To: breaker design team
Subject: kick-off, 40.5 kV truck breaker

Utilities are refitting their 40.5 kV indoor switchrooms. They want a withdrawable vacuum circuit breaker on a wheeled floor truck, which one person can rack in and roll out for service. We plan 600 a year at a factory cost of about €6,000.

Ratings, to be type-tested to IEC 62271-100: 40.5 kV, 1,250 A with natural cooling, 31.5 kA breaking, 80 kA peak, 95 kV withstand, 185 kV impulse, 10,000 operations. Rooms see some condensation, so allow at least 18 mm of creepage to earth per kV.

The cubicle exists and stays as it is:
- six round 49 mm fixed contacts in insulating spouts, 300 mm apart, in rows 1,085 and 1,485 mm above the floor
- walls 1,175 mm apart, with 13 mm latch holes in pairs 62 mm apart
- wheel track 880 mm; 610 mm between test and service positions
- on each side, a shutter linkage worked by a ledge 324 mm high and a 24 mm pin 302 mm high
- sprung earth rails for a 40 x 10 mm bar
- a 58-pin control connector; 220 V AC/DC, 6 A per circuit
- a hand crank with a 14 mm square socket and a 250 mm arm

Targets:
- withdrawn, at most 1,200 mm long and 420 kg, and liftable by slings
- at most 100 N at the crank
- ready to close again within 15 s; one closing possible with the supply dead
- a finger-proof front barrier between the walls, from 690 to 1,560 mm high
- no racking while closed or unlatched, and no closing between positions

We build switchgear, with a sheet-metal shop, a machine shop and a resin shop. There is no money for large press dies or casting patterns, and our deburring tumbler takes nothing longer than 300 mm.

The designer's answer:

**Loads that follow from the ratings**

Each fixed contact is gripped by 30 sprung copper fingers, pressed on with 26 N each. At a friction of 0.3 that makes 30 x 26 x 0.3 = 234 N, so I allow 250 N a contact and 1,500 N for the six.

To stay shut through an 80 kA peak I give each interrupter 3,100 N at touch. After 5.3 mm more travel the contact spring presses with about 4,000 N. Two opening springs add 1,900 N each, so the mechanism holds 3 x 4.0 + 2 x 1.9 = 15.8 kN when closed.

**Poles only 300 mm apart**

Bare interrupters on post insulators would be simplest. Mine are 126 mm across, which leaves 174 mm of air between phases, too little to trust at 185 kV impulse. So each interrupter is cast into an epoxy pole with at least 16 mm of resin round it and sheds outside. A 4 mm silicone cushion lies between, because ceramic and resin shrink differently. The resin grips the bottle only by its fixed stem.

The contacts are copper-chromium, 78 mm across, with a 20 mm gap. Their slots are of opposite hand, so that the arc is driven round the rim. Current leaves through a foil link, copper terminals and copper tube arms. The arm has 735 mm², or 1.7 A/mm². The link is tightest, where the push rod passes through it: (60 - 25) x 12 = 420 mm², or 3.0 A/mm².

The cavity for the push rod is smooth and tapered, because its core must draw out of the mould. That costs creepage, as the check shows.

**Closing from a 6 A supply**

One closing puts about 56 J into the contact springs and 71 J into the opening springs. At about 0.9 m/s the 25 mm stroke takes 28 ms, so a direct solenoid would need 127 / 0.028 = 4.5 kW. The supply gives 1.3 kW, and nothing when dead. I therefore store the energy in two closing springs: 2 x (470 + 2,650) / 2 x 0.070 = 218 J.

The springs push on 35 mm cranks and need at most about 132 Nm. The 30 Nm gear motor cannot turn that directly; through a 20:100 gear pair it gives about 145 Nm after losses. A hand lever turns the same pinion shaft through a one-way bearing. The camshaft stops 5° past dead centre on a half shaft, and a button or solenoid releases it. Two further one-way bearings keep it from swinging back after a closing.

**One shaft for three poles, and a prop that must let go**

The cam swings a single main shaft through 17°. Cranks of 85.5 mm turn this into 25.3 mm at each rod. The closed torque is 15.8 kN x 85.5 mm = 1,350 Nm. An outer pole takes about 500 Nm of it through the shaft's 30.3 mm neck, which gives 92 MPa in shear.

A prop holds the shaft at a 140 mm arm, with 9.6 kN. If its nose were an arc about its own pivot, the load would not move it and friction could keep the breaker closed. I put the centre of the arc 4 mm beside the pivot, so 9.6 kN x 4 mm = 38 Nm throws the prop out, against an estimated 15 Nm of friction and spring. An oil damper and a polyurethane stop catch the opening stroke.

**Racking 610 mm without a long nose**

A screw reaching out of the front would add its 610 mm of travel to a truck of about 1,060 mm and break the length limit. Instead, a beam latches into the cubicle walls and carries the screw, which runs back through a nut in the truck. The beam stays and the truck rolls in.

With a 10 mm lead the journey takes 61 turns; a 5 mm lead would take 122. Thread and collar friction bring the torque for 1,500 N to about 8.5 Nm, or 35 N at the crank.

A shutter covers the crank's hole and turns a square bar. A closed breaker blocks that bar. A latch that is not home blocks the shutter. While the shutter is open, a slide stands before the closing half shaft's arm. The bar can turn back only at the two end positions.

**A truck without dies or patterns**

A cast frame needs patterns we cannot pay for. The housing is laser-cut and folded mild steel, mostly 3 and 4 mm thick, welded and powder-coated. Plate of 8 mm would add some 70 kg and pass 420 kg. The barrier is 2 mm sheet on two posts. Shims fill 1 mm of room beside the mechanism and the racking unit, so the welded box needs no machining.

**Processes at 600 a year**

- Poles, 1,800 a year, justify a pressure-gelation mould.
- Contact fingers, 108,000 a year, justify a small blanking die; they are flat for that reason.
- Levers, slides and brackets are laser-cut, with bends where needed. Shafts and pins are turned from bar.
- Raw edges cut hands, and the tumbler takes nothing over 300 mm. The cut edges of longer sheets, such as the side plates and the barrier, are therefore brushed by hand, by 0.3 mm, ahead of welding and coating.
- Cam, prop, rollers and half shafts are case-hardened where they rub, and their fits are ground.
- Closing springs reach 8 x 2,650 x 58 / (π x 9³) = 537 MPa, about 650 with curvature, so they and the opening springs are shot-peened.

Bearings, one-way bearings, gear motor, solenoids, damper, switches, control plug and fasteners are bought.

**Order of assembly**

Braze the interrupters, wrap them, cast the poles, then fit links and push rods. Brush the edges of the long sheets, then weld and coat the housing; add wheels, rails and opening springs. Build the mechanism between its plates, slide it in from the front and shim it. Lower the poles and pin their rods. Fit the arms and contacts, then the racking unit, barrier, wiring and cover.

**Check against the brief**

- Cost: not costed. Folded sheet, laser-cut levers and one pole mould serve it. Brushing the long sheets by hand adds labour, which the costing must count.
- Voltage, 1,250 A heating, breaking, peak current and 10,000 operations: to be tested.
- Creepage: missed inside the pole. The smooth wall gives 398 mm / 40.5 kV = 9.8 mm per kV. Outside and along the ribbed rod I estimate about 20. The contact rows fix the cavity's height, so before release its wall must get ribs that bring the creepage to at least 18 x 40.5 = 729 mm. That takes a core that collapses to draw and a wider pole, so that the foil link still passes; the mould gets dearer, and a condensation test must then confirm the pole.
- Contacts (for 49 mm, 300 mm apart, 1,085 and 1,485 mm high), track (880 mm), travel (610 mm), shutter ledge (324 mm high) and pins (24 mm, 302 mm high), earth bar (40 x 10 mm), plug (58 pins) and crank square (14 mm): met, all as the cubicle asks.
- Walls: met. With the latch pins drawn in, the shutter pins are the widest point at 1,168 mm, which leaves 3.5 mm a side. The beam is 1,164 mm wide, and its 12 mm latch pins, 62 mm apart for the 13 mm holes, reach 28 mm past each end.
- Supply: met, with 0.8 A for the motor and 1.7 A a coil, against 6 A a circuit.
- Length: met, about 1,060 mm of the 1,200 allowed, with the parked control hose.
- Mass: to be weighed. Poles 134, arms 29, housing and wheels 88, barrier and cover 24, racking 31, mechanism 58 and electrics 4 make 368 kg. That is inside 420, but over the 323 kg listed for such a breaker.
- Slings: missed. There are four lifting pins, and if two carry, each takes 1,800 N. But the pins sit 577 mm up and I estimate the centre of mass at about 750 mm, so the truck hangs top-heavy and needs a spreader beam that keeps the slings upright. Before release the slings must also be given a hold above the centre of mass, and a test lift must then confirm it. The hold must come off before racking in, because it would stand too near the live arms.
- Crank force: about 35 N by calculation, to be tested.
- Rolling out by one person: not shown yet. At a friction of 0.15 the wheel bushes drag with 368 x 9.81 x 0.15 x 8 / 75 = 58 N; the floor adds to that, so the push must be measured.
- Ready again: met at rated speed. The camshaft turns 185° and the ratchet may first waste a tooth of 22.5°: 207.5° / 24° per second = 8.6 s, within the 15 s.
- Dead supply: met, with up to 30 strokes of the hand lever and the mechanical button.
- Barrier: met. It is 1,160 mm wide, which leaves 7.5 mm a side, and spans 682 to 1,566 mm, where 690 to 1,560 is asked. With the truck square to the walls and a shutter pin against one of them, one gap grows to 7.5 + 3.5 = 11 mm, which still keeps out a 12 mm test finger.
- Interlocks: met. A closed breaker stops the bar after a few of its 60°, and the shutter opens only with both latches within about 1 mm of home. Between positions the slide, raised 12 mm from 2 mm below the closing arm, overlaps it by 10 mm.

Two more weak spots remain. After a trip, only a relay prevents repeated closing, so a mechanical ON button held through a trip and a recharge closes the breaker again. That may be on to a fault, so before release the button must be changed to close the breaker only once each time it is pushed. The bare contact fingers clear each other by 213 mm and rely on the spouts, so the field between them must be worked out with the spouts in place before release, and the 185 kV impulse test made in the cubicle. The model doesn't have the changes that are due before release: its poles are still the narrower ones with a smooth cavity wall, it has no sling hold above the centre of mass, and its ON button, if held, can still close the breaker again after a trip. It also draws some long sheets with raw edges, which must be brushed like the rest: the cross member, mechanism plates, control tray, panel ribs, interlock slide, beam strips and near latch tail.

design.py (build123d, millimetres) builds the pieces and their assembly, and ends with product, the parts list, where each made piece names the folder of its shop programs. Its other words: bodies: what moves as one, the first standing still; joins: how the copies of a body hold; joints: a tree, each at 0 in the pose drawn; stops: copies that meet at the end of a range; loops: pins that close a linkage; couples: gears, screws, belts and cables; followers: pushed along until they touch; rolls: how it runs on the floor; springs: their two ends; order: each copy with the way it comes from, and how far; show: about six seconds of the product at work; along: threaded on before the wire is fixed; prop: only held or worked on; yearly: how many are made in a year; spec: the ratings, loads, sizes and flows of such a product; drives: what moves each axis; tools: tool points with their payload; harnesses: wires and cables with their ends, holds and runs, cut to length; fills: oil, gas, sand, potting or vacuum in a vessel, not drawn. Part 1 of 7:

FILE: design.py
"""Withdrawable 40.5 kV, 1250 A vacuum circuit breaker on a floor truck, open and discharged.

x runs along the contact arms into the cubicle, y along the pole row; the operator stands at -x.
Points of the mechanism are (x, z), and its angles count from +x toward +z.
"""
import math
from functools import cache

from build123d import *


def polar(centre, radius, angle):
    return (centre[0] + radius * math.cos(math.radians(angle)), centre[1] + radius * math.sin(math.radians(angle)))


def heading(a, b):
    return math.degrees(math.atan2(b[1] - a[1], b[0] - a[0]))


def arcsin(ratio):
    return math.degrees(math.asin(ratio))


def about(middle, size):
    return (middle - size / 2, middle + size / 2)


def shifted(points, by):
    return [(u + by[0], v + by[1], *bend) for u, v, *bend in points]


def corners_of(u, v, centre=(0, 0)):
    return [(centre[0] + i * u / 2, centre[1] + j * v / 2) for i in (-1, 1) for j in (-1, 1)]


ZERO, SIDES = (0, 0), (-1, 1)
UP, DOWN, NEAR, FAR, REAR, FRONT = (0, 0, 1), (0, 0, -1), (0, -1, 0), (0, 1, 0), (1, 0, 0), (-1, 0, 0)
OUT, IN = {-1: NEAR, 1: FAR}, {-1: FAR, 1: NEAR}
TIGHT, DRIVEN, RUNNING, RACE_FIT, WELD_GAP, BRAZE_GAP = 0.03, 0.05, 0.05, 0.008, 0.2, 0.05  # on the shaft's diameter
UNDERCUT = (3, 0.65, 1.8, 0.6)  # at a ground shoulder: width, depth, ramp, radius
EDGE_BREAK, OPEN_HOLE = 0.3, 20  # on cut edges that a hand meets, and in holes over that size; sheets that are too large for the tumbler are brushed at the bench

# Housing
HALF, SHEET, PANEL = 420, 4, 3
INNER = HALF - SHEET
FRONT_X, UPSTAND_X, SLOPE_X, PANEL_X, APRON_X = -264, -191, -150, 38, 115
BASE_Z, APRON_Z, DECK_Z, SLOPE_Z, UPSTAND_Z = 47, 503, 670, 714, 885
FLOOR_Z, WALL_X = BASE_Z + PANEL, PANEL_X - PANEL
DECK_PATH = [(FRONT_X, UPSTAND_Z), (UPSTAND_X, UPSTAND_Z), (UPSTAND_X, SLOPE_Z), (SLOPE_X, DECK_Z), (APRON_X, DECK_Z), (APRON_X, APRON_Z)]
APRON_WINDOW, APRON_WINDOW_Z, APRON_WINDOW_PITCH = (164, 83), 590.5, 295
SHIM = 1  # room beside the mechanism and the cross member as they slide in; shims of 0.5 to 2 are picked to fill it
GUSSET_OFFSET, GUSSET_X, GUSSET_Z = 88 + SHIM, -120, 590
GUSSET_EYE = (37, 587)
GUSSET_BOLTS = [(x, 612) for x in (-100, -75, -50)]
SIDE_HOLES = [(-118, 614), (-231, 492), (-205, 770), (-153, 380), (-153, 324), (72, 376)]
SHAFT_COVER_HOLES, LEG_HOLE = corners_of(56, 56), (72, 236)
LIFT_PINS = [(-150, 577), (73, 577)]
CHEEK_X, CHEEK_Z, CHEEK_BOLTS = -166, (505, 680), [(-194, 545), (-194, 665)]
COVER, COVER_LUG, COVER_Z, COVER_SCREWS = 1.5, 6, (52, 535), corners_of(812, 400, (0, 295))
EARTH_BAR, EARTH_X, EARTH_BOLTS = (260, 40, 10), -110, range(-220, 6, 75)
EARTH_WAY = 120  # the floor's lip is cut away for the cubicle's earth rails

# Wheel carriers and shutter rails
WHEEL_D, WHEEL_TREAD, WHEEL_BOSS_R, WHEEL_HUB_R, WHEEL_BORE, WHEEL_X = 150, 20, 40, 18, 18, (-166, 205)
CARRIER_X, CARRIER_Z, CARRIER_WIDTH, CARRIER_STEP = (-255, 314), (48, 178), 40, (268, 68)
CARRIER_BOLTS = [(x, z) for x in (-68, 89) for z in (75, 114)]
CARRIER_HOLE = (15, 109)
AXLES, AXLE_HOLE, TRACK = [(x, WHEEL_D / 2) for x in WHEEL_X], 16, HALF + CARRIER_WIDTH / 2
SIDE_BLOCK, SIDE_BLOCK_AT, SIDE_BLOCK_BOLT = (86, 140, 15), (-43, 129), (-42, 120)
END_BLOCK, END_BLOCK_AT = (36, 100), (302, 120)
RAIL_X, RAIL_FLANGE_END = (-200, 308), 225
RAIL_WEB, RAIL_EDGE, RAIL_LEG_Z, RAIL_SHELF_Z, RAIL_TOP_Z = 496, 535, 205, 263, 324
RAIL_SPACERS, RAIL_LEG_BOLTS = [(x, 298) for x in (-160, 90)], [(x, 228) for x in (-160, 90)]
RAIL_HOOK = (245, 440)
SHUTTER_PIN_AT, SHUTTER_PIN = (284, 302), (24, 84)

# Shield
SHIELD_X, SHIELD, SHIELD_HALF, SHIELD_Z, SHIELD_RIM = -270, 2, 580, (682, 1566), 15
POST, POST_EDGE, POST_FOOT_Z, POST_TAPER_Z, POST_DEPTH = 2.5, 455, 694, (1210, 1270), (40, 15)
POST_BOLTS = [(-247, 725), (-247, 847)]
SHIELD_SCREWS = [(s * 439, z) for s in SIDES for z in (753, 1164, 1527)]
WINDOW, WINDOW_AT, WINDOW_RIM = (200, 128), (-232, 1385), 13
WINDOW_SCREWS = corners_of(WINDOW[0] + 10, WINDOW[1] + 10)
DOCK, DOCK_AT, DOCK_FLANGE = (78, 108), (-304, 1007), 10
DOCK_BACK, DOCK_PANEL = 6, 1
DOCK_SCREWS = corners_of(DOCK[0] + 10, DOCK[1] + 10)
PLUG_NOSE = [(-35, -36), (-5, -36), (-5, -50), (13, -50), (13, 50), (-5, 50), (-5, 36), (-35, 36)]
PLUG_SCREWS = [(16, -60), (16, 60)]
PLUG_HOOD, PLUG_MOUTH = (-38, 16), (-11, -70, -25)
HOSE_CLIP_AT, HOSE_CLIP_HOLES = (-165, 905), [(0, -10), (0, 10)]
HOSE_CLIP_SCREWS = [(HOSE_CLIP_AT[0] + u, HOSE_CLIP_AT[1] + v) for u, v in HOSE_CLIP_HOLES]
HOSE_D, HOSE_BORE, HOSE_EYE = 28.5, 23, (-75, -17.6)
LOOM_Y, GLAND_LONG = 382, 34
GLAND_AT = (LOOM_Y, 780)

# Poles; heights from the deck
POLE_PITCH = 300
POLE_Y = (-POLE_PITCH, 0, POLE_PITCH)
FOOT, FOOT_CORNER, FOOT_HIGH, FLARE, FLARE_CORNER, FLARE_TOP = 200, (22, 20), 58, 122, (10, 8), 100  # corners: chamfer and radius
FOOT_BLENDS, BOSS_BLENDS, SHOULDER_BLEND, DOME_BLEND = (4, 8), (8, 5), 12, 3
CORE_R, BARREL_R, SHOULDER_Z, DOME_R, POLE_HIGH = 83, 87, 840, 68, 885
LOWER_SHEDS = dict(tip=100, first=113, pitch=21.5, count=11)
UPPER_SHEDS = dict(tip=97, first=509, pitch=17.5, count=13)
WAIST_Z, WAIST_RIB_X, WAIST_RIB, HEAD_RIB_Z = (328, 509), 52, (8, 156), (719, SHOULDER_Z + 3)
ARM_Z = (415, 815)
BOSS_D, BOSS_ROOT_D, BOSS_X, SPIGOT_D, TERMINAL_X = 104, (128, 112), 147, 94, 162
CAP_X, NECK_X, NECK_D, STRETCH = 197, 235, 62, 0.8
ARM_D, ARM_BORE, SLEEVE_D, SLEEVE_X, ARM_END = 45, 33, 52, (170, 553), 545
ARM_PILOT, HEAD_RECESS = (ARM_BORE - 0.2, 8), (41, 3)  # a pilot in each end of the tube; diameter and floor of the room for the nut
TULIP_X, TULIP_LONG, TULIP_BORE, TULIP_SEAT = 555, 60, 48, 48  # tulip 49: grips a fixed contact of 49
HEAD_BEAD, HEEL_GROOVE, HEAD_LONG = 54, (3, 14.5), 21
FINGER_PAIRS, FINGER, FINGER_BACK = 15, 3, 41
RING, RING_AT, RING_BAND = 2.5, (1, 37.5), (28, 32)
HEEL_PLAY = 1  # over the rear ring, so that the garter springs press each heel on the arm head
GARTER_R, GARTER_D, GARTER_WIRE, GARTER_AT = 40.5, 6, 1.2, (8, 17, 44.5, 53.5)
FOOT_SCREWS, INSERT = corners_of(132, 132), (22, 36)
CAVITY_R, CAVITY_TOP = (71, 66), 466  # smooth and drafted, for a core that draws
TERMINAL_D, TERMINAL_FLAT, TERMINAL_SEAT, TONGUE_X = 55, 17, -3, 28
TERMINAL_CAP_D, TERMINAL_CAP, TERMINAL_CAP_Z = 31, 4, 22.5
TERMINAL_END, TERMINAL_THREAD, TERMINAL_HOLE = TERMINAL_X + ARM_PILOT[1], 38, 13.5
GAP = 20
BOTTLE_Z, BOTTLE_D, CERAMIC_BORE, CERAMIC_LONG, CUSHION = 480, 126, 110, 119, 4
LID, LID_HIGH, LID_BORE, LID_HOLE, MID_RING = 1.2, 20, 117, 40, 2
LID_R = LID_BORE / 2 + LID
BOTTLE_MID = BOTTLE_Z + LID_HIGH + CERAMIC_LONG + MID_RING / 2
BOTTLE_TOP = 2 * BOTTLE_MID - BOTTLE_Z
CERAMIC_Z = (BOTTLE_Z + LID_HIGH, BOTTLE_TOP - LID_HIGH)
VAPOUR_SHIELD, VAPOUR_MOUTH, VAPOUR_WALL, SHIELD_SOCKET = (50, 60), 86, 2, (109, 10)
BELLOWS_SHIELD, END_SHIELD, END_SHIELD_HOLE, SPUN_R = (34, 24), (50, 34), 64, 3
GETTER = (84, 68, 1)
CONTACT_D, CONTACT, CONTACT_SLOTS, STEM_D, STEM_Z = 78, 10, 4, 32, 440
STEM_FLAT, STEM_FLAT_LONG, ARC_SLOT, ARC_SLOT_ENDS = 14, 82, 4, [(0, 23), (44, 23)]
STEM_BORE, STEM_BORE_DEEP, STEM_INSERT = 18, 26, 25
FIXED_FACE, MOVING_FACE = BOTTLE_MID + GAP / 2, BOTTLE_MID - GAP / 2
BELLOWS = dict(outer=60, inner=44, fitted=90)
STEM_GUIDE, GUIDE_COLLAR = (90, 3.5, 36), (52, 8, 2)  # flange: diameter, thickness; length; square collar: size, radius, wall
GUIDE_Z = BOTTLE_Z - STEM_GUIDE[1]
BELLOWS_TOP = BOTTLE_Z + LID + BELLOWS["fitted"]
LINK, LINK_FOIL, LINK_WIDE, LINK_SCREWS = 12, 0.2, 60, [(45, -13), (45, 13)]
TONGUE_Z = ARM_Z[0] - TERMINAL_FLAT
LINK_X, LINK_DROP, LINK_HOLE = (55, -53, 20), STEM_Z - TONGUE_Z + LINK, 25
STUD_D, STUD_FREE, STUD_CAST, STUD_THREAD, STUD_KNURL = 22, 60, 45, 38, 14
STUD_FLATS, STUD_FLATS_Z = 19, (23, 35)  # for a spanner
ROD_Z, ROD_CORE_R, ROD_END_R = 36, 20.5, 23
ROD_SHEDS = dict(tip=44, first=22, pitch=18, count=16)  # creepage of 20 mm a kV
CUP_D, CUP_BORE, CUP_THREAD, CUP_FLOOR, CAP_DEEP, PISTON, GUIDE_D = 58, 50, 52, 24, 12, 10, 70
CUP_PITCH, CAP_THREAD, PISTON_NECK = 1.5, 8, 27
CUP_FLATS, PISTON_FLATS, ADJUSTER_FLATS = (50, 16), (22, 16), (17, 8)  # for spanners: across and long
ADJUSTER_D, ADJUSTER_M, ADJUSTER_THREAD, EYE_THREADS = 20, 16, 31, {12: 23, 16: 21}

# Springs
CONTACT_SPRING = dict(wire=9, outer=47, coils=7, free=122, fitted=104)  # 3100 N at touch
OPENING_SPRING = dict(wire=7, outer=47, coils=10, free=155, fitted=131)  # 900 to 1900 N, shot-peened
CLOSING_SPRING = dict(wire=9, outer=67, coils=11, free=229, fitted=214)  # 470 to 2650 N, shot-peened; the pair stores 218 J
RETURN_SPRING = dict(wire=1, outer=10, coils=25.25, free=44, fitted=58)  # hooks crossed
LATCH_SPRING = {**RETURN_SPRING, "coils": 25}  # hooks in line
LOCK_SPRING = dict(wire=1, outer=12, coils=12, free=52, fitted=36)
PROP_SPRING = dict(wire=2, outer=16, coils=30.25, free=88, fitted=138)  # 98 N, and 71 with the prop set; hooks crossed
NECKS = {4: (3, 2.8, 1.4), 10: (6, 6.8, 2.6)}  # DIN 1469 pins carry the hooks: the neck's distance from the end, diameter and width
ANCHOR_D, PROP_ARM_D = NECKS
ANCHOR_NECK, PROP_NECK = NECKS[ANCHOR_D][0], NECKS[PROP_ARM_D][0]
HOOK_PROUD = 0.2  # how far a hook stands past the spring's fitted length
HOOK, PROP_HOOK = (coil["wire"] - HOOK_PROUD + NECKS[d][1] / 2 for d, coil in zip(NECKS, (RETURN_SPRING, PROP_SPRING)))
POST_SPAN = RETURN_SPRING["fitted"] - 2 * HOOK
CUP_Z = -PISTON - CONTACT_SPRING["fitted"] - CUP_FLOOR

# Main shaft and its levers; both shafts lie behind the large holes in the sides
MAIN, CAM = (-85, 468), (-108, 196)
SHAFT_D, SHAFT_HALF, SHAFT_ACCESS, COLLAR_D = 35, 388, 40, 42
HUB_BORE, LEVER_COLLAR_D, SEAT_LEAD_IN = 34, 45, (87, 89)
SWING, CRANK_R, LEVER, LEVER_Y = 17, 85.5, 8, 15
STROKE = 2 * CRANK_R * math.sin(math.radians(SWING / 2))
CRANK_ARM, CAM_ARM, LATCH_ARM = (CRANK_R, -SWING / 2), (240, -86.5), (140, -125)  # with the damper at its bottom, the cam roller is still 2 clear
STOP_ARM, STOP_NOSE, BLOCK_ARM, FLAG_ANGLE, FLAG_SCREWS = (80, -SWING / 2), 14, (103, 90), 180 - SWING / 2, (70, 100)
CRANK_PIN, CAM_ROLLER, LATCH_ROLLER, STOP_AT = (polar(MAIN, *arm) for arm in (CRANK_ARM, CAM_ARM, LATCH_ARM, STOP_ARM))
CAM_ROLLER_CLOSED, LATCH_ROLLER_CLOSED = (polar(MAIN, r, a + SWING) for r, a in (CAM_ARM, LATCH_ARM))
PIN_D, ROLLER_D, EYE = 16, 32, (32, 20, 42)
NEEDLE_CAGE = (22, PIN_D, 20)  # K16x22x20
FORK = 2 * LEVER_Y + LEVER
HUB_D, HUB_Y, HUB_SCREW_Y, SHAFT_LEVER_Y = 50, 190, 240, 200
SPLINE_MODULE, SPLINE_TEETH, SPLINE_PLAY, SPLINE_BORE, SPLINE_RAMP = 0.7, 46, 0.04, 31, 3  # involute splines drive the outer poles' hubs
SPLINE_D, SPLINE_Y, SPLINE_NECK = SPLINE_MODULE * (SPLINE_TEETH + 2), 285, (30.3, 16, 2)  # the hob runs out in the neck: diameter, length, radius
OPENING_OFFSET, OPENING_SCREWS = 30, (235, 266)
OPENING_Y = [s * POLE_PITCH + OPENING_OFFSET for s in SIDES]
LONG_GRIP = FORK / 2 + OPENING_OFFSET + EYE[1] / 2
BRACKET, BRACKET_BEND, BRACKET_Z, SEAT, SEAT_COLLAR = 8, 12, 300, 5, 8
OPENING_TOP = BRACKET_Z - BRACKET - SEAT_COLLAR - SEAT
OPENING_SEAT_Z = OPENING_TOP - OPENING_SPRING["fitted"]
OVERTRAVEL_SCREWS = (236, 252)
STOP_Z, DAMPER_HIGH, DAMPER_STROKE, DAMPER_RESERVE = STOP_AT[1] - STOP_NOSE, 82, 15, 3
BUFFER_HIGH = 19.3  # 20 free: it carries the opening springs
SHELF, SHELF_HALF, SHELF_STUD, SHELF_LIFT = 12, 18, 45, 15  # damper and stop are set for height, each between two nuts

# Mechanism frame
PLATE, PLATE_Y = 6, 80
PLATE_OUT, HANGER_Y = PLATE_Y + PLATE, POLE_PITCH + PLATE_Y
PILLAR_D, PILLARS = 20, [(-28, 98), (-245, 325), (-75, 565)]
PLATE_FOOT, PLATE_FOOT_BOLTS = (70, 50), corners_of(44, 240, (PILLARS[0][0], 0))
PLATE_WINDOWS = [(-45, 325), (-140, 310), (-135, 395), (-90, 115)]
BIG_BEARING = dict(bore=35, ring=43.6, outer=62, wide=14, seat=74)  # 6007
END_BEARING = dict(bore=30, ring=38, outer=55, wide=13, seat=66)  # 6006
SMALL_BEARING = dict(bore=20, ring=27, outer=42, wide=12, seat=52)  # 6004
HOUSING_FIT, RACE_PLAY, END_FLOAT = 0.02, 0.02, 0.1  # inner rings are tight (k5); outer rings slide into a bore that is H7 once its housing is pressed in
BIG_Y, END_Y, SMALL_Y = PLATE_OUT - BIG_BEARING["wide"], HANGER_Y + PLATE - END_BEARING["wide"], PLATE_OUT - SMALL_BEARING["wide"]
MAIN_SEATS = (END_BEARING["bore"] + RACE_FIT, HUB_BORE - RUNNING, SHAFT_D + RACE_FIT)
FREEWHEEL = dict(bore=20, ring=29, outer=47, wide=14)  # CSK20PP, with a keyway in each ring
BACKSTOP = dict(bore=35, ring=47, outer=72, wide=17)  # CSK35PP, likewise
BUSH_10, BUSH_20, BUSH_25 = (10, 12, 18, 1, 7), (20, 23, 30, 1.5, 11.5), (25, 28, 35, 1.5, 11.5)  # ISO 3547 flanged bushes

# Charging train
MODULE, GEAR_TEETH, PINION_TEETH, GEAR_Y, GEAR_WIDE, MESH, BACKLASH = 2, 100, 20, 47, 20, 225, 0.15
GEAR_BUSH, GEAR_FLOAT, GEAR_WINDOW, GEAR_WINDOWS = 41, 0.3, 28, [polar(ZERO, 74, angle) for angle in range(0, 360, 45)]
RATCHET, RATCHET_TEETH, RATCHET_R, RATCHET_PINS = 10, 16, (51, 56), corners_of(56, 56)
PINION = polar(CAM, MODULE * (GEAR_TEETH + PINION_TEETH) / 2, MESH)
FREEWHEEL_Y, FREEWHEEL_HUB, MOTOR_PIN_Y, MOTOR_Y, MOTOR_SHAFT_D = 92, 62, 120, 132, 15
FREEWHEEL_END, FREEWHEEL_SEAT = FREEWHEEL_Y + FREEWHEEL["wide"], FREEWHEEL["bore"] - 0.01
PINION_SHAFT_D, PINION_NECK, PINION_NECK_Y = 24, 18, (20, 38)  # the stop finger passes at the neck
MOTOR_SCREWS, GEARBOX_LONG = corners_of(60, 60), 60
GUARD_X, GUARD_Y, GUARD_Z, GUARD_CORNER, GUARD_FOOT = (-230, -100), 23.5, (74, 215), 105, 26
GUARD_SCREWS = [(-247, 120), (-247, 180)]
HAND_SWING, HAND_Y, HAND_HALF, HAND_STOP = 35, -100, 12, (16, 24)
HAND_STOPS = [polar(polar(PINION, 50, a), HAND_HALF + HAND_STOP[0] / 2, a + side) for a, side in ((180, 90), (180 - HAND_SWING, -90))]
CAM_WIDE, CAM_BASE, CAM_OFFSET, CAM_FLANK, CAM_RAMP_R = 16, 24, 40, 65, 30
CAM_DWELL, CAM_FALL, CAM_FALL_R, CAM_ROOT_R = 44, 24, 48, 6
CHARGED, CAM_TOP = 185, 290  # degrees of the camshaft: latched, and breaker closed
CAM_PEAK = math.dist(CAM, CAM_ROLLER_CLOSED) - ROLLER_D / 2
CAM_ANGLE = heading(CAM, CAM_ROLLER_CLOSED) + CAM_TOP - 360
# Keys to DIN 6885; floor and top are the depths of the keyways in shaft and hub, from the axis
CAM_KEY = dict(wide=10, high=8, long=CAM_WIDE, floor=12.5, top=20.8, corner=0.5, middle=0)
GEAR_KEY = {**CAM_KEY, "long": 20, "middle": GEAR_Y - 10.5}
PINION_KEY = dict(wide=6, high=6, long=20, floor=6.5, top=12.8, corner=0.3, middle=GEAR_Y + 13.5)
FREEWHEEL_KEY = dict(wide=6, high=4, long=14, floor=7.5, top=11.6, corner=0.3, middle=FREEWHEEL_Y + 7)
RING_KEY = dict(wide=3, high=3, long=10, floor=22, top=25.1, corner=0.2, middle=FREEWHEEL_Y + 5)
HAND_KEYWAY = FREEWHEEL_Y + RING_KEY["long"] + HAND_Y
# Two one-way bearings hold the camshaft to the frame where its overrun ends, without backlash: 264 Nm at most, on a rated 350
BACKSTOP_Y, BACKSTOP_ARM, BACKSTOP_HUB, BACKSTOP_FORK = 32, 15, 94, 18
BACKSTOP_MID, BACKSTOP_END = (BACKSTOP_Y + k * BACKSTOP["wide"] for k in (1, 2))
BACKSTOP_REACH, BACKSTOP_ANGLE = math.dist(CAM, PILLARS[0]), heading(CAM, PILLARS[0])
BACKSTOP_KEY = dict(wide=10, high=6, long=32, floor=13.8, top=19.9, corner=0.5, middle=BACKSTOP_MID)
ARM_KEY = dict(wide=8, high=5, long=14, floor=33.5, top=38.6, corner=0.3, middle=BACKSTOP["wide"] / 2)
THROW, SPRING_ANGLE, TRUNNION_FLAT, TRUNNION_SEAT = 35, 68.5, 9, 70
SPRING_CRANK_Y, SPRING_CRANK, CRANK_NOSE, SPRING_Y = 100, 20, 18, 146
SPRING_PIN = polar(CAM, -THROW, SPRING_ANGLE)
SPRING_FOOT = EYE[2] + SEAT
SPRING_HEAD = SPRING_FOOT + CLOSING_SPRING["fitted"]
TRUNNION = polar(SPRING_PIN, SPRING_HEAD + SEAT + TRUNNION_FLAT, SPRING_ANGLE)

# Latches
HALF_SHAFT_D, HALF_SHAFT_TURN, TRIP_HELD = 14, 25, 14.5
CATCH_D, CATCH_END, CATCH_CORNER, CATCH_CLEAR, CATCH_GAP = 20, 10, 1, 1.5, 0.5
CLOSE, PROP, TRIP = (-204, 252), (-219, 364), (-204, 463)
FINGER_R, TAIL_R = math.dist(CAM, CLOSE) - CATCH_CLEAR, math.dist(PROP, TRIP) - CATCH_CLEAR
FINGER_ANGLE = heading(CAM, CLOSE) + arcsin(CATCH_D / 2 / FINGER_R) + CHARGED - 360
STOP_FINGER, FINGER_Y, FINGER_HUB = 10, 25, 56
PAWL, PAWL_Y, PAWL_PIN_D, PAWL_BORE, PAWL_NOSE, PAWL_PULL = 10, 41, 12, 12.1, 60, 168  # the pawl's places and angles count from the finger's latching face
PAWL_PIVOT, PAWL_TAIL, PAWL_POST = polar(ZERO, 88, 16), polar(ZERO, 96.6, -3), polar(ZERO, 72.5, 54)
PAWL_ANCHOR, *PAWL_HOOKS = [polar(PAWL_POST, reach, PAWL_PULL) for reach in (POST_SPAN, -HOOK, POST_SPAN + HOOK)]
PAWL_SLACK = 1.2  # discharged, the ratchet wheel stands this far behind the pawl
GEAR_ANGLE = FINGER_ANGLE + PAWL_NOSE + PAWL_SLACK
PINION_ANGLE = MESH - 180 + (180 + (MESH - GEAR_ANGLE) * GEAR_TEETH % 360) / PINION_TEETH
CLOSE_NOTCH = (about(FINGER_Y + STOP_FINGER / 2, STOP_FINGER + 4), heading(CLOSE, CAM) + HALF_SHAFT_TURN)
TRIP_NOTCH = (about(0, CAM_WIDE + 4), heading(TRIP, PROP) + HALF_SHAFT_TURN - TRIP_HELD)
PROP_REACH, PROP_BACK, PROP_HEEL, PROP_SEAT = math.dist(PROP, LATCH_ROLLER_CLOSED) - CATCH_GAP, 5, 8, 28
PROP_THROW = 4  # the arm of the roller's 9.5 kN: 38 Nm throw the prop out, against 15 of bushes, needles and spring
PROP_NOSE = math.hypot(PROP_REACH, PROP_THROW) - ROLLER_D / 2
PROP_SET = heading(PROP, LATCH_ROLLER_CLOSED)
PROP_ANGLE = heading(PROP, LATCH_ROLLER) - arcsin((ROLLER_D / 2 + PROP_BACK) / math.dist(PROP, LATCH_ROLLER))
PROP_SWING = PROP_SET - PROP_ANGLE
TAIL_ANGLE, TAIL_SPAN = heading(PROP, TRIP) + arcsin((CATCH_D / 2 + CATCH_GAP) / TAIL_R) - PROP_SET, 22
RELEASE_Y, RELEASE_HALF, RELEASE_PIN_ANGLE, SOLENOID_ARM, BUTTON_ARM = -60, 6, 45, 34, 40
SOLENOID_STROKE, BUTTON_STROKE, SOLENOID_SCREWS = 12, 14, (-18, -34)
SOLENOIDS = [(x - SOLENOID_ARM, z - RELEASE_HALF) for x, z in (CLOSE, TRIP)]
BUTTONS = [(RELEASE_Y, z + BUTTON_ARM) for _, z in (CLOSE, TRIP)]
RETURN_Y, RETURN_ARM = -100, 30
RETURN_TOPS = [(x - RETURN_ARM, z + HOOK) for x, z in (CLOSE, TRIP)]
RETURN_ANCHORS = [(x, z - HOOK - POST_SPAN) for x, z in RETURN_TOPS]
PROP_ARM, PROP_PULL = 50, 90 - PROP_SWING / 2
PROP_EYE = polar(polar(PROP, PROP_ARM, PROP_PULL - 90), -PROP_HOOK, PROP_PULL)
PROP_ANCHOR = polar(PROP_EYE, PROP_SPRING["fitted"] - PROP_HOOK, PROP_PULL)
PAD, PAD_X, PAD_BLOCK, PAD_SCREW_X = (20, 10), 28, (72, 24, 12), 16
PAD_Z = PROP[1] + (PAD_X + PAD[0] / 2) * math.tan(math.radians(PROP_SWING / 2)) + PROP_ARM_D / 2 / math.cos(math.radians(PROP_SWING / 2)) + PAD[1]

# Indicators and control gear
SWITCH, SWITCH_WIDE, SWITCH_STROKE, SWITCH_SCREWS, SWITCH_WAYS = 16, 30, 4, [(20, -10), (20, 10)], (29, 34, 39, 44)
SWITCH_LEAD, CHARGE_PRESS, BAR_PRESS = 8, 3.6, 3.2  # the switches change over at half stroke: the motor stops 2 degrees past dead centre
SWITCH_DWELL = 60  # the charge switch stays pressed to 264 degrees, long after the auxiliary switch has broken the closing coil's current
CHARGE_SWITCH_ANGLE = SPRING_ANGLE + 180 - CHARGED - SWITCH_LEAD
CHARGE_SWITCH = polar(CAM, THROW + CRANK_NOSE - CHARGE_PRESS, CHARGE_SWITCH_ANGLE)
CHARGE_SWITCH_SCREWS = [polar(polar(CHARGE_SWITCH, u, CHARGE_SWITCH_ANGLE), v, CHARGE_SWITCH_ANGLE + 90) for u, v in SWITCH_SCREWS]
CHARGE_FLAG, FLAG_ARM, FLAG_DROP, SPACER = (-15, 246), (20, 36), 5.5, 4.6
FLAG_CAM, FLAG_CAM_R, FLAG_RAMP, FLAG_FALLS = 4.5, (46, 56), 120, CHARGED - 3  # the flag falls off its cam only past dead centre
FLAG_RESTS = [polar(polar(CHARGE_FLAG, -165, turn), offset, turn + 90) for turn, offset in ((FLAG_DROP, FLAG_ARM[0] - 3), (-0.5, FLAG_ARM[1] + 3))]
COUNTER_AT, COUNTER_SCREWS = (-235, 420), [(-12, 0), (12, 0)]
AUX_CRANK, AUX_Y, AUX_SIZE, AUX_SCREWS = (21, 135), 218, 60, (15, 105)
AUX, AUX_TOP = (-169, 330), polar(MAIN, FLAG_SCREWS[1], FLAG_ANGLE)
AUX_PIN = polar(AUX, *AUX_CRANK)
AUX_DECKS, AUX_DECK, AUX_END, AUX_ROW = 7, 14, 11, 14
AUX_WAYS = [AUX_END + (k + 0.5) * AUX_DECK / 2 for k in range(2 * AUX_DECKS)]
TRAY_X, TRAY, TRAY_Y, TRAY_TOP, TRAY_BOLTS = AUX[0] + AUX_SIZE / 2, 3, (209, 395), 415, [(-165, 240), (-165, 360)]
TRAY_FRONT, TRAY_TAB, EARTH_STUD = -246, (268, 296), (362, 335)
DIN_AT, DIN_LONG, DIN_SCREWS, TERMINALS, TERMINAL_PITCH = (303, 220), 168, (-77, 77), 24, 5.2
TERMINALS_Y, TERMINAL_HIGH, TERMINAL_ROW = 232, 47, 9
TERMINAL_WAYS = [(k + 0.5) * TERMINAL_PITCH for k in range(TERMINALS)]
END_CLAMP, BRIDGE, BRIDGE_TAB, BRIDGE_TABS = 8, (28.6, 11), (0.8, 6.3, 12), corners_of(16, 16)
BRIDGES = {"TRIP": (256, 274), "CLOSE": (292, 274), "MOTOR": (328, 274)}
TRAY_NUTS = [*[(DIN_AT[0] + y, DIN_AT[1]) for y in DIN_SCREWS], *BRIDGES.values()]
BOARD, BOARD_AT, BOARD_SCREWS, BOARD_LIFT = (140, 70, 1.6), (300, 125), corners_of(130, 60), 8
FUSE_PEGS = [(26, 1), (40, 1)]
INDICATORS, INDICATOR_PANE = [(-226, MAIN[1], 32, 12), (115, 256, 32, 12), (101, COUNTER_AT[1], 26, 16)], (46, 28, 2)
COVER_WINDOWS = [*INDICATORS, (HAND_Y, 136, 18, 76)]

# Racking unit
TRAVEL = 610
BEAM_X, BEAM_Z, BEAM_DEEP, BEAM_HIGH, BEAM_HALF, END_PLATE = -290, 610, 50, 136, 582, 5
BEAM_SLOT, END_PLATE_HOLES = (28, 505), [(36, s * 55) for s in SIDES]
BEAM_STRIP, BEAM_STRIP_Y = 24, (-40, 280)
RECESS_X, RECESS_Z = -225, (538, 682)
CROSS, CROSS_BEND, CROSS_Z, CROSS_FLANGE, CROSS_HALF = 5, 7.5, (521, 689), 42, INNER - SHIM
NUT_X = RECESS_X + CROSS
SCREW_AT, SCREW_D, SCREW_ROOT, LEAD, THREAD_END, SCREW_END = (150, 628), 32, 21, 10, 520, 535  # Tr32x10, left hand
THREAD_START, SCREW_GROOVE, NUT_GROOVE, CRANK_SQUARE = 2 * LEAD, 3.4, 3.7, 14
THREAD_CHAMFER = 6  # both ends of the thread, on screw and nut, are chamfered past its root, so that no feather edge is left
NUT_LONG, NUT_FLANGE, NUT_FLANGE_D, NUT_FLATS, NUT_PILLARS = 70, 10, 84, 49, corners_of(60, 32)
BLOCK_LONG, BLOCK_POCKET_D, BLOCK_PIN_HOLE = RECESS_X - BEAM_X - SHEET, 31, 7
BLOCK_POCKET, BLOCK_SCREWS, COLLAR, COLLAR_X = 36, (562, 660), 12, -263.6
LOCK_AT, LOCK_BAR, LOCK_SWING, DOG_X, DOG, DOG_DROP, LOCK_END = (150, 592), 12, 60, 511, 8, 19, 540
LOCK_DROP, LOCK_JOURNAL = SCREW_AT[1] - LOCK_AT[1], 20.5
STEADY, GATE_X = 12, DOG_X - 1 - TRAVEL - SHEET  # at service the dog stays 1 clear of the gate
STOP_PIN_X, STOP_PIN_D, SCREW_STOP, STOP_TOOTH = 527.5, 8, (16, 24), 16
STEADY_X, GATE_SCREWS, STEADY_SCREWS = GATE_X - STEADY, NUT_PILLARS[::2], NUT_PILLARS[1::2]
LOCK_SQUARES = [(RECESS_X + 0.2, GATE_X - 1), (GATE_X + SHEET + 1, GATE_X + TRAVEL - 1)]  # round where the gate stands at test and at service
LIFTER_D, LIFTER_ARM, LIFT = 8, (48, -100), 12
LIFT_X, LIFT_WIDE, LIFT_Y, LIFT_TAB, LIFT_CRANK_Z = CLOSE[0] + 18, 18, PLATE_Y - SPACER - 0.5, (-141, 118), (490, 540)
LIFT_GUIDES, LIFT_HOOK, BLOCKING_ARM, BLOCKING_GAP = [(LIFT_X, 350), (LIFT_X, 470)], 16, 30, (0.7, 2)  # gaps before and under the arm
LIFT_ANCHOR, LIFT_SPRING_Y = (LIFT_X, 385), LIFT_Y - 12 + ANCHOR_NECK
LIFT_POST, *LIFT_HOOKS = [polar(LIFT_ANCHOR, reach, 90) for reach in (POST_SPAN, -HOOK, POST_SPAN + HOOK)]
CLOSE_BAR_Z, CLOSE_BAR_ARM = 305.5, (60, FLAG_ANGLE)
LIFTER, BLOCKING_Y = polar(ZERO, *LIFTER_ARM), LIFT_Y - 2
LIFT_TAB_Z = polar(LOCK_AT, LIFTER_ARM[0], LIFTER_ARM[1] - LOCK_SWING)[1] + LIFTER_D / 2 - LIFT
LOCK_SWITCH = (LIFT_TAB[0], LIFT_TAB_Z + BAR_PRESS)
LOCK_SWITCH_SCREWS = [(LOCK_SWITCH[0] + v, LOCK_SWITCH[1] - u) for u, v in SWITCH_SCREWS]
SHUTTER_R, SHUTTER_HUB, SHUTTER_X, SHUTTER_WAY = 54, 16, BEAM_X - 0.5, 7  # the edges of its wings leave a way for the latches' tails
LOCK_START, LOCK_FLAT = SHUTTER_X - 15, 4
SHUTTER_STOP = polar(polar(LOCK_AT, 36, -LOCK_SWING), SHUTTER_WAY - 3, 90 - LOCK_SWING)
EAR_Y, EAR_Z, EAR_LONG, PADLOCK_D, PADLOCK_AT = -20, (29, 52), 32, 9, (BEAM_X - 22, LOCK_AT[1] + 41.5)  # the shutter's ear, from its pivot
STAPLE_WIDE = 20
INDEX_ARM, INDEX_PIN, INDEX_STROKE = (42, 215), 5, 5
INDEX_HOLES = [polar(LOCK_AT, INDEX_ARM[0], INDEX_ARM[1] - turn) for turn in (0, LOCK_SWING)]
TAIL, TAIL_WIDE, TAIL_X, TAIL_REACH = 5, 20, BEAM_X + 2 * SHEET + 0.3, SHUTTER_R + SHUTTER_WAY + 0.5
TAIL_SCREWS = {s: (LOCK_AT[0] + s * TAIL_REACH, LOCK_AT[1]) for s in SIDES}
APRON_HOLE = (-150, 627)  # the shoe of the sagging position bar passes 3 clear
APRON_SLOT = (52, 562, 654)
BAR_AT, BAR, BAR_END, SHOE, SHOE_X, SHOE_SCREWS = (-150, 624), 14, 636, (56, 12, 4), 624, (-18, 4)
POSITION_SWITCH_X = (-170, -72)  # test and service
NOTCHES = [(POSITION_SWITCH_X[0] - 5, POSITION_SWITCH_X[0] + 5), (POSITION_SWITCH_X[1] + TRAVEL - 5, 616)]
NOTCH_RAMP = 8
SWITCH_TIP_Y = BAR_AT[0] - BAR / 2 + BAR_PRESS
SWITCH_NUTS = [(x + v, SWITCH_TIP_Y - u) for x in POSITION_SWITCH_X for u, v in SWITCH_SCREWS]
SWITCH_BRACKET_BOLTS = [(-190, 596), (-165, 596)]
WIPER, WIPER_WIDE, WIPER_BEND, WIPER_SLOPE, WIPER_SET = 0.8, 12, 3, 15, 6  # set to press with 8 N
WIPER_LEGS, WIPER_SCREWS = (10, 48, 33), [(BAR_AT[0], z) for z in (655, 670)]
LATCH_STROKE, LATCH_PINS, LATCH_TAB, LATCH_TAIL = 28, [(26, -31), (26, 31)], -552, -250
SLIDE_STUDS, KEEPER_Y, KEEPER_Z = [(-435, 7), (-395, 7)], (-478, -322), (-7, 58)
KEEPER_X = SHEET + SPACER
LATCH_SPRING_X = KEEPER_X + 12 - ANCHOR_NECK
LATCH_ANCHOR = (-470, 40)
LATCH_POST = (LATCH_ANCHOR[0] + POST_SPAN, LATCH_ANCHOR[1])
PLUNGER_AT, PLUNGER_NOSE, PLUNGER_D, PLUNGER_STROKE = (-335, 26), 14, 8, 4.8
LOCK_SEATS = (KEEPER_X + PANEL, KEEPER_X + PANEL + LOCK_SPRING["fitted"])
HANDLE_Y, HANDLE_SPAN, HANDLE_OUT, HANDLE_D, HANDLE_BEND, HANDLE_THREAD = -290, 80, 50, 12, 20, 12

# Control circuit, and the places where its wiring is tied
CONTROL_VOLTS, MOTOR_AMPS, COIL_AMPS, SIGNAL_AMPS = 220, 0.8, 1.7, 0.1
BRIDGE_NETS = {"TRIP": ("TRIP_L", "TRIP+", "TRIP-", "TRIP_N"), "CLOSE": ("CLOSE_L", "CLOSE_DC", "CLOSE-", "CLOSE_N"), "MOTOR": ("MOTOR_RUN", "MOTOR_DC", "MOTOR-", "MOTOR_N")}
BOARD_PLUGS = {"J1": ["TRIP-", "TRIP+", "CLOSE-", "CLOSE_DC", "MOTOR_DC", "MOTOR-"],
               "J2": ["TRIP-", "TRIP+", "CLOSE-", "CLOSE_ONCE", "HOLD", "CLOSE+", "MOTOR+", "MOTOR-", "CLOSE_COIL"],
               "J3": ["MOTOR+", "MOTOR-"]}
LOOM_X, LEADS_X, TRAY_TIES, CROSS_TIES = -226, -204, (400, 355, 285, 170), (660, 590, 542)
LACING_D, LACING_LONG, TRAY_LACING, PLATE_LACING = 10, 100, (-237, 250), (-222, 333)
BRANCH_Z, BRANCH_TIES, BRANCH_END = 553, range(290, -151, -110), (-238, 590)
BUSHING_AT, BUSHING_D, PILLAR_TIES, PLATE_TIES, SERVICE_TIE = (-222, 316), 16, (45, 5, -62), [(-150, 257), (-90, 312)], (-122, -187)
LOCK_TIE, INLINE_AT = (-165, 455), (-200, 330, 465)

# Standard parts, by thread: across flats or head diameter, height, key
HEX_HEAD = {6: (10, 4), 8: (13, 5.3), 10: (16, 6.4)}
CAP_HEAD = {4: (7, 4, 3), 5: (8.5, 5, 4), 6: (10, 6, 5), 8: (13, 8, 6), 10: (16, 10, 8), 12: (18, 12, 10), 16: (24, 16, 14)}
PAN_HEAD = {3: (5.6, 2.4), 4: (8, 3.1), 5: (9.5, 3.7), 6: (12, 4.6)}
NUT = {5: (8, 4.7), 6: (10, 5.2), 8: (13, 6.8), 10: (16, 8.4), 12: (18, 10.8), 16: (24, 14.8), 22: (27, 5), 32: (41, 7)}
WELD_NUT = {8: (14, 6.5), 10: (17, 8), 16: (24, 13)}  # DIN 929
CLINCH = {4: (5.4, 7.9, 2), 5: (6.4, 8.7, 2), 6: (8.7, 11, 4)}  # hole, body, height
THIN_NUT, LOCK_NUT = (10, 3), (24, 8)  # ISO 4035 M6 and M16
WASHER = {6: (6.4, 12, 1.6), 8: (8.4, 16, 1.6), 12: (13, 24, 2.5), 16: (17, 30, 3)}
TOOTHED = {6: (6.4, 11, 0.7), 8: (8.4, 15, 0.8), 10: (10.5, 18, 0.9)}  # DIN 6798, pressed flat; they lock, and bite through the paint to earth a panel
THICK_WASHER = {12: (13, 30, 6), 16: (17, 40, 6)}  # DIN 7349; they spread the force over soft copper
DISC_SPRING = {8: (8.4, 18, 2), 10: (10.2, 22, 1.6), 12: (13, 29, 3), 16: (17, 39, 4)}  # pressed flat; they keep the force on copper joints as these warm and settle
WASHER_PAIR = {d: THICK_WASHER[d][2] + DISC_SPRING[d][2] for d in THICK_WASHER}
STUD_Z, ARM_WASHER_X = STEM_Z - LINK - WASHER_PAIR[12], TULIP_X + HEAD_RECESS[1]
ROD_LONG = STUD_Z - STUD_FREE - ROD_Z
PITCH, CORE_DEEPER = {3: 0.5, 4: 0.7, 5: 0.8, 6: 1, 8: 1.25, 10: 1.5, 12: 1.75, 16: 2}, 3  # blind holes are drilled three pitches deeper
CLIP_GROOVE, CLIP_D, CLIP, CLIP_PLAY = 12, 23, 1.3, 0.4  # DIN 6799
SMALL_CLIP, PLUNGER_GROOVE = (6, 12, 0.7), LOCK_SEATS[1] + WASHER[8][2]  # DIN 6799
CIRCLIP_GROOVE, CIRCLIP_D, CIRCLIP = 67, 80, 2.5  # DIN 471
SMALL_CIRCLIP = (19, 26, 1.2)  # DIN 471
EARTH_LUG_X, EARTH_LUG = TRAY_X - NUT[6][1], 0.8
PAD_SCREWS = [(PROP[0] + s * PAD_SCREW_X, PAD_Z + THIN_NUT[1] + PAD_BLOCK[2] / 2) for s in SIDES]


# ---------------------------------------------------------------- sketches and features

def side(y=0):
    """Sketch plane with (x, z), looking toward +y."""
    return Plane.XZ.offset(-y)


def across(x=0):
    """Sketch plane with (y, z)."""
    return Plane.YZ.offset(x)


def level(z=0):
    return Plane.XY.offset(z)


def radial(z, angle=0):
    """Sketch plane for a cross hole in a shaft along Z."""
    return Plane((0, 0, z), x_dir=(0, 0, 1), z_dir=(*polar(ZERO, 1, angle), 0))


def deflection(a, b, c):
    return (heading(b, c) - heading(a, b) + 180) % 360 - 180


def outline(corners, plane=Plane.XY):
    """A closed outline through corners (u, v) or (u, v, radius)."""
    ends = []
    for a, b, c in zip([corners[-1], *corners], corners, [*corners[1:], corners[0]]):
        radius, turn = (b[2] if len(b) > 2 else 0), deflection(a, b, c)
        back = radius * math.tan(math.radians(abs(turn) / 2))
        ends.append((polar(b, back, heading(b, a)), polar(b, back, heading(b, c)), -math.copysign(radius, turn)))
    with BuildSketch(plane) as sketch:
        with BuildLine():
            for (start, end, radius), following in zip(ends, [*ends[1:], ends[0]]):
                if radius:
                    RadiusArc(start, end, radius)
                if math.dist(end, following[0]) > 1e-6:
                    Line(end, following[0])
        make_face()
    return sketch.sketch


def sheet_faces(path, thick, radius):
    """Both faces of a strip that is folded along path, with the metal on its right."""
    first, second = [path[0]], [polar(path[0], thick, heading(*path[:2]) - 90)]
    for a, b, c in zip(path, path[1:], path[2:]):
        turn = deflection(a, b, c)
        first.append((*b, radius + thick * (turn < 0)))
        second.append((*polar(b, thick / math.cos(math.radians(turn / 2)), heading(a, b) + turn / 2 - 90), radius + thick * (turn > 0)))
    return [*first, path[-1]], [*second, polar(path[-1], thick, heading(*path[-2:]) - 90)]


def folded(path, thick, plane=Plane.XY, radius=None):
    """Section of folded sheet; the inner radius is one thickness unless given."""
    first, second = sheet_faces(path, thick, radius or thick)
    return outline(first + second[::-1], plane)


def rect(u, v, plane=Plane.XY, radius=0):
    return outline([(u[0], v[0], radius), (u[1], v[0], radius), (u[1], v[1], radius), (u[0], v[1], radius)], plane)


def circles(d, places=(ZERO,), plane=Plane.XY):
    with BuildSketch(plane) as sketch:
        with Locations(*places):
            Circle(d / 2)
    return sketch.sketch


def lever(hub_r, *ends, hub=ZERO, plane=Plane.XY):
    """A hub with a tapering arm to each end (centre, radius); with equal radii, a slot."""
    with BuildSketch(plane) as sketch:
        for end, r in ends:
            way = heading(hub, end)
            spread = 90 - arcsin((hub_r - r) / math.dist(hub, end))
            with BuildLine():
                root = ThreePointArc(polar(hub, hub_r, way + spread), polar(hub, -hub_r, way), polar(hub, hub_r, way - spread))
                nose = ThreePointArc(polar(end, r, way - spread), polar(end, r, way), polar(end, r, way + spread))
                Line(root @ 1, nose @ 0)
                Line(nose @ 1, root @ 0)
            make_face()
    return sketch.sketch


def slot(wide, a, b, plane=Plane.XY):
    return lever(wide / 2, (b, wide / 2), hub=a, plane=plane)


def stepped(start, *steps, bore=0, edge=0, mouth=0, ground=None, plane=Plane.XZ):
    """Half section of a turned piece from z = start through steps (diameter, up to z).

    edge chamfers both ends, mouth both ends of the bore; the diameter ground has an undercut at each of its shoulders.
    """
    def corners(d, z, beside, way):
        wide, deep, ramp, radius = UNDERCUT
        return [(d / 2 - deep, z, radius), (d / 2 - deep, z + way * (wide - ramp)), (d / 2, z + way * wide)][::way] if d == ground and beside > d else [(d / 2, z)]

    points, z, r, sizes = [], start, bore / 2, [0, *[d for d, _ in steps], 0]
    for (d, to), before, after in zip(steps, sizes, sizes[2:]):
        points, z = [*points, *corners(d, z, before, 1), *corners(d, to, after, -1)], to
    if edge:
        (r0, _), (r1, _) = points[0], points[-1]
        points = [(r0 - edge, start), (r0, start + edge), *points[1:-1], (r1, z - edge), (r1 - edge, z)]
    return outline([(r + mouth, start), *points, (r + mouth, z), *([(r, z - mouth), (r, start + mouth)] if mouth else [])], plane)


def threaded_end(d, long):
    """Corners of a threaded end below a shoulder at z = 0, with its chamfer and relief."""
    r, root, relief = d / 2, round(d / 2 - 0.75 * PITCH[d], 1), math.ceil(2 * PITCH[d])
    return [(0, -long), (root, -long), (r, r - root - long), (r, -relief), (root, -relief), (root, 0)]


def necked_end(d, long):
    """The same for a thread that takes blows: its relief has a ramp and round corners."""
    r, root, relief = d / 2, round(d / 2 - 0.75 * PITCH[d], 1), math.ceil(3 * PITCH[d])
    blend = r - root - 0.1
    return [(0, -long), (root, -long), (r, r - root - long), (r, -relief), (root, 2.5 - relief, blend), (root, 0, blend)]


def sheds(core, below, above, tip, first, pitch, count, slope=12, nose=2):
    """Corners of a row of rounded sheds on a core, which starts at radius below and ends at radius above."""
    reach, rise = 1 / math.sin(math.radians(slope)) - 1, math.tan(math.radians(slope))
    apex = tip + nose * reach
    root = apex - pitch / 2 / rise
    row = [corner for k in range(count) for corner in ((apex, first + k * pitch, nose), (root, first + (k + 0.5) * pitch, (core - root) / reach))]
    return [(below, first - (apex - below) * rise, 3), *row[:-1], (above, row[-2][1] + (apex - above) * rise, 3)]

def tooth_gaps(teeth, module=MODULE, backlash=BACKLASH):
    """The gaps between involute teeth of 20 degrees; the first tooth stands on +x."""
    pitch_r = module * teeth / 2
    base, mouth, root = pitch_r * math.cos(math.radians(20)), pitch_r + 1.25 * module, pitch_r - 1.25 * module

    def involute(r):
        pressure = math.acos(min(base / r, 1))
        return math.degrees(math.tan(pressure) - pressure)

    def flank(k, r, way):
        half = 90 / teeth - math.degrees(backlash / 2 / pitch_r) + involute(pitch_r) - involute(r)
        return polar(ZERO, r, k * 360 / teeth + way * half)

    foot = max(base, root)
    with BuildSketch() as gap:
        with BuildLine():
            for k, way in ((0, 1), (1, -1)):
                ThreePointArc(*(flank(k, r, way) for r in (foot, pitch_r, mouth)))
                if foot > root:
                    Line(flank(k, root, way), flank(k, foot, way))
            for r in (root, mouth):
                Line(flank(0, r, 1), flank(1, r, -1))
        make_face()
    with BuildSketch() as sketch:
        with PolarLocations(0, teeth):
            add(gap.sketch)
    return sketch.sketch


def groove_width(floor, wide, mouth):
    """The width at the radius mouth of a trapezoidal groove of 30 degrees, from its width at the radius floor."""
    return wide + 2 * abs(mouth - floor) * math.tan(math.radians(15))


def thread_turn(floor, wide, mouth, flare=0):
    """One left-hand turn of such a groove; with flare, it runs on past its mouth at 45 degrees, and breaks the crests."""
    half = groove_width(floor, wide, mouth) / 2
    flank = [(floor, wide / 2), (mouth, half), *([(mouth + flare, half + flare)] if flare else [])]
    with BuildPart() as turn:
        with BuildLine() as path:
            Helix(LEAD, LEAD, (floor + mouth) / 2, lefthand=True)
        sweep(outline([(r, -z) for r, z in flank] + flank[::-1], Plane.XZ), path.line, is_frenet=True)
    return turn.part


def cut(sketch, depth=None):
    """Cuts right through, or to a depth along the sketch's normal."""
    extrude(sketch, amount=depth or 2000, both=depth is None, mode=Mode.SUBTRACT)


def drill(d, places=(ZERO,), plane=Plane.XY, depth=None):
    cut(circles(d, places, plane), depth)


def core_size(d):
    return round(d - PITCH[d], 1)


def tap(d, places=(ZERO,), plane=Plane.XY, depth=None):
    """A thread right through, or to a depth, with its core hole running on."""
    drill(d, places, plane, depth)
    if depth:
        drill(core_size(d), places, plane, depth + math.copysign(CORE_DEEPER * PITCH[d], depth))


def hollow_corners(part):
    """The upright edges of a flat piece at which its outline turns inward."""
    solid = part.solid()

    def hollow(edge):
        return sum(solid.is_inside(edge.center() + Vector(*polar(ZERO, 0.5, angle))) for angle in range(0, 360, 10)) > 19

    return part.edges().filter_by(Axis.Z).filter_by(hollow)


def cut_edges(part, holes_over=OPEN_HOLE):
    """The edges of a sheet's outline, windows and larger holes, on both of its faces and round its bends."""
    faces = part.faces().sort_by(SortBy.AREA)
    skin, edges = list(faces[-2:]), []
    for face in skin:
        for edge in face.edges().filter_by(lambda edge: not edge.is_closed or 2 * edge.radius > holes_over):
            other = next(beside for beside in faces if beside != face and edge in beside.edges())
            if face.normal_at(edge @ 0.5).get_angle(other.normal_at(edge @ 0.5)) > 1:
                edges.append(edge)
            elif other not in skin:
                skin.append(other)
    return edges


def tie_slots(places, plane, upright=False, wide=4):
    """A pair of slots at each place, which leave a bridge for a cable tie."""
    for u, v in places:
        for s in SIDES:
            cut(slot(wide, *([(u + 6 * s, v + k * 2) for k in SIDES] if upright else [(u + k * 2, v + 6 * s) for k in SIDES]), plane))


ALONG_X = Plane((0, 0, 0), x_dir=(0, 0, 1), z_dir=(0, 1, 0))  # half sections that are turned about X
FRONT_HALF = Plane((0, 0, 0), x_dir=(-1, 0, 0), z_dir=(0, 1, 0))  # half sections on the -x side, turned about Z


# ---------------------------------------------------------------- housing and truck

def make_side_plate(brushed=True):
    under_deck = sheet_faces(DECK_PATH, SHEET, SHEET)[1][:-1]
    with BuildPart() as part:
        extrude(outline([*under_deck, (APRON_X - SHEET, BASE_Z), (FRONT_X, BASE_Z)]), SHEET / 2, both=True)
        cut(rect((FRONT_X, RECESS_X), RECESS_Z))
        drill(SHAFT_ACCESS, [MAIN, CAM])
        drill(30, AXLES[:1])  # clears the axle's clip
        drill(17, LIFT_PINS)
        drill(11, CHEEK_BOLTS + POST_BOLTS + RAIL_SPACERS + CARRIER_BOLTS)
        drill(9, SIDE_HOLES + RAIL_LEG_BOLTS)
        drill(6, [LEG_HOLE])
        drill(4, shifted(SHAFT_COVER_HOLES, MAIN))
        if brushed:
            chamfer(cut_edges(part, holes_over=0), EDGE_BREAK)
    return part.part


def make_deck(brushed=True):
    wide, low, high = APRON_SLOT
    left, right = about(SCREW_AT[0], wide)
    with BuildPart() as part:
        extrude(folded(DECK_PATH, SHEET, side()), HALF + 2, both=True)
        for s in SIDES:
            cut(rect((FRONT_X, SHIELD_X + SHIELD + POST_DEPTH[0] + 1), (s * HALF, s * POST_EDGE)))
        for y in POLE_Y:
            drill(GUIDE_D, [(0, y)])
            drill(13.5, shifted(FOOT_SCREWS, (0, y)))
        for k in (-1, 0, 1):
            cut(rect(about(k * APRON_WINDOW_PITCH, APRON_WINDOW[0]), about(APRON_WINDOW_Z, APRON_WINDOW[1]), across(), 2))
        cut(outline([(left, low, 2), (right, low, 2), (right, high, wide / 2), (left, high, wide / 2)], across()))
        drill(40, [APRON_HOLE], across())
        if brushed:
            chamfer(cut_edges(part), EDGE_BREAK)
    return part.part


def make_rear_panel(brushed=True):
    with BuildPart() as part:
        extrude(folded([(APRON_X - SHEET, APRON_Z), (PANEL_X, APRON_Z), (PANEL_X, BASE_Z)], PANEL, side()), INNER, both=True)
        drill(9, [(y, z) for y in OPENING_Y for z in OPENING_SCREWS], across())
        drill(6.6, [(OPENING_OFFSET, z) for z in OVERTRAVEL_SCREWS], across())
        if brushed:
            chamfer(cut_edges(part), EDGE_BREAK)
    return part.part


def make_floor(brushed=True):
    with BuildPart() as part:
        extrude(folded([(FRONT_X, FLOOR_Z - 20), (FRONT_X, FLOOR_Z), (WALL_X, FLOOR_Z)], PANEL, side()), INNER, both=True)
        cut(rect(about(FRONT_X, 6 * PANEL), about(0, EARTH_WAY), radius=2))
        drill(11, [(x, 0) for x in EARTH_BOLTS])
        drill(9, TRAY_BOLTS)
        drill(10, PLATE_FOOT_BOLTS)
        if brushed:
            chamfer(cut_edges(part), EDGE_BREAK)
    return part.part


def make_gusset():
    top, back, foot = DECK_Z - SHEET, APRON_X - SHEET, APRON_Z + PANEL
    with BuildPart() as part:
        extrude(outline([(GUSSET_X, top), (back - 8, top), (back, top - 8), (back, foot), (53, foot), (-37, GUSSET_Z, 10), (GUSSET_X, GUSSET_Z, 5)]), SHEET / 2, both=True)
        drill(50, [GUSSET_EYE])
        drill(11, GUSSET_BOLTS)
    return part.part


def make_gusset_shim():  # slides in over the slack bolts
    first, _, (x, z) = GUSSET_BOLTS
    with BuildPart() as part:
        extrude(rect((GUSSET_X - 15, x + 12), about(z, 30), radius=3), SHIM / 2, both=True)
        cut(slot(11, first, (x + 20, z)))
    return part.part
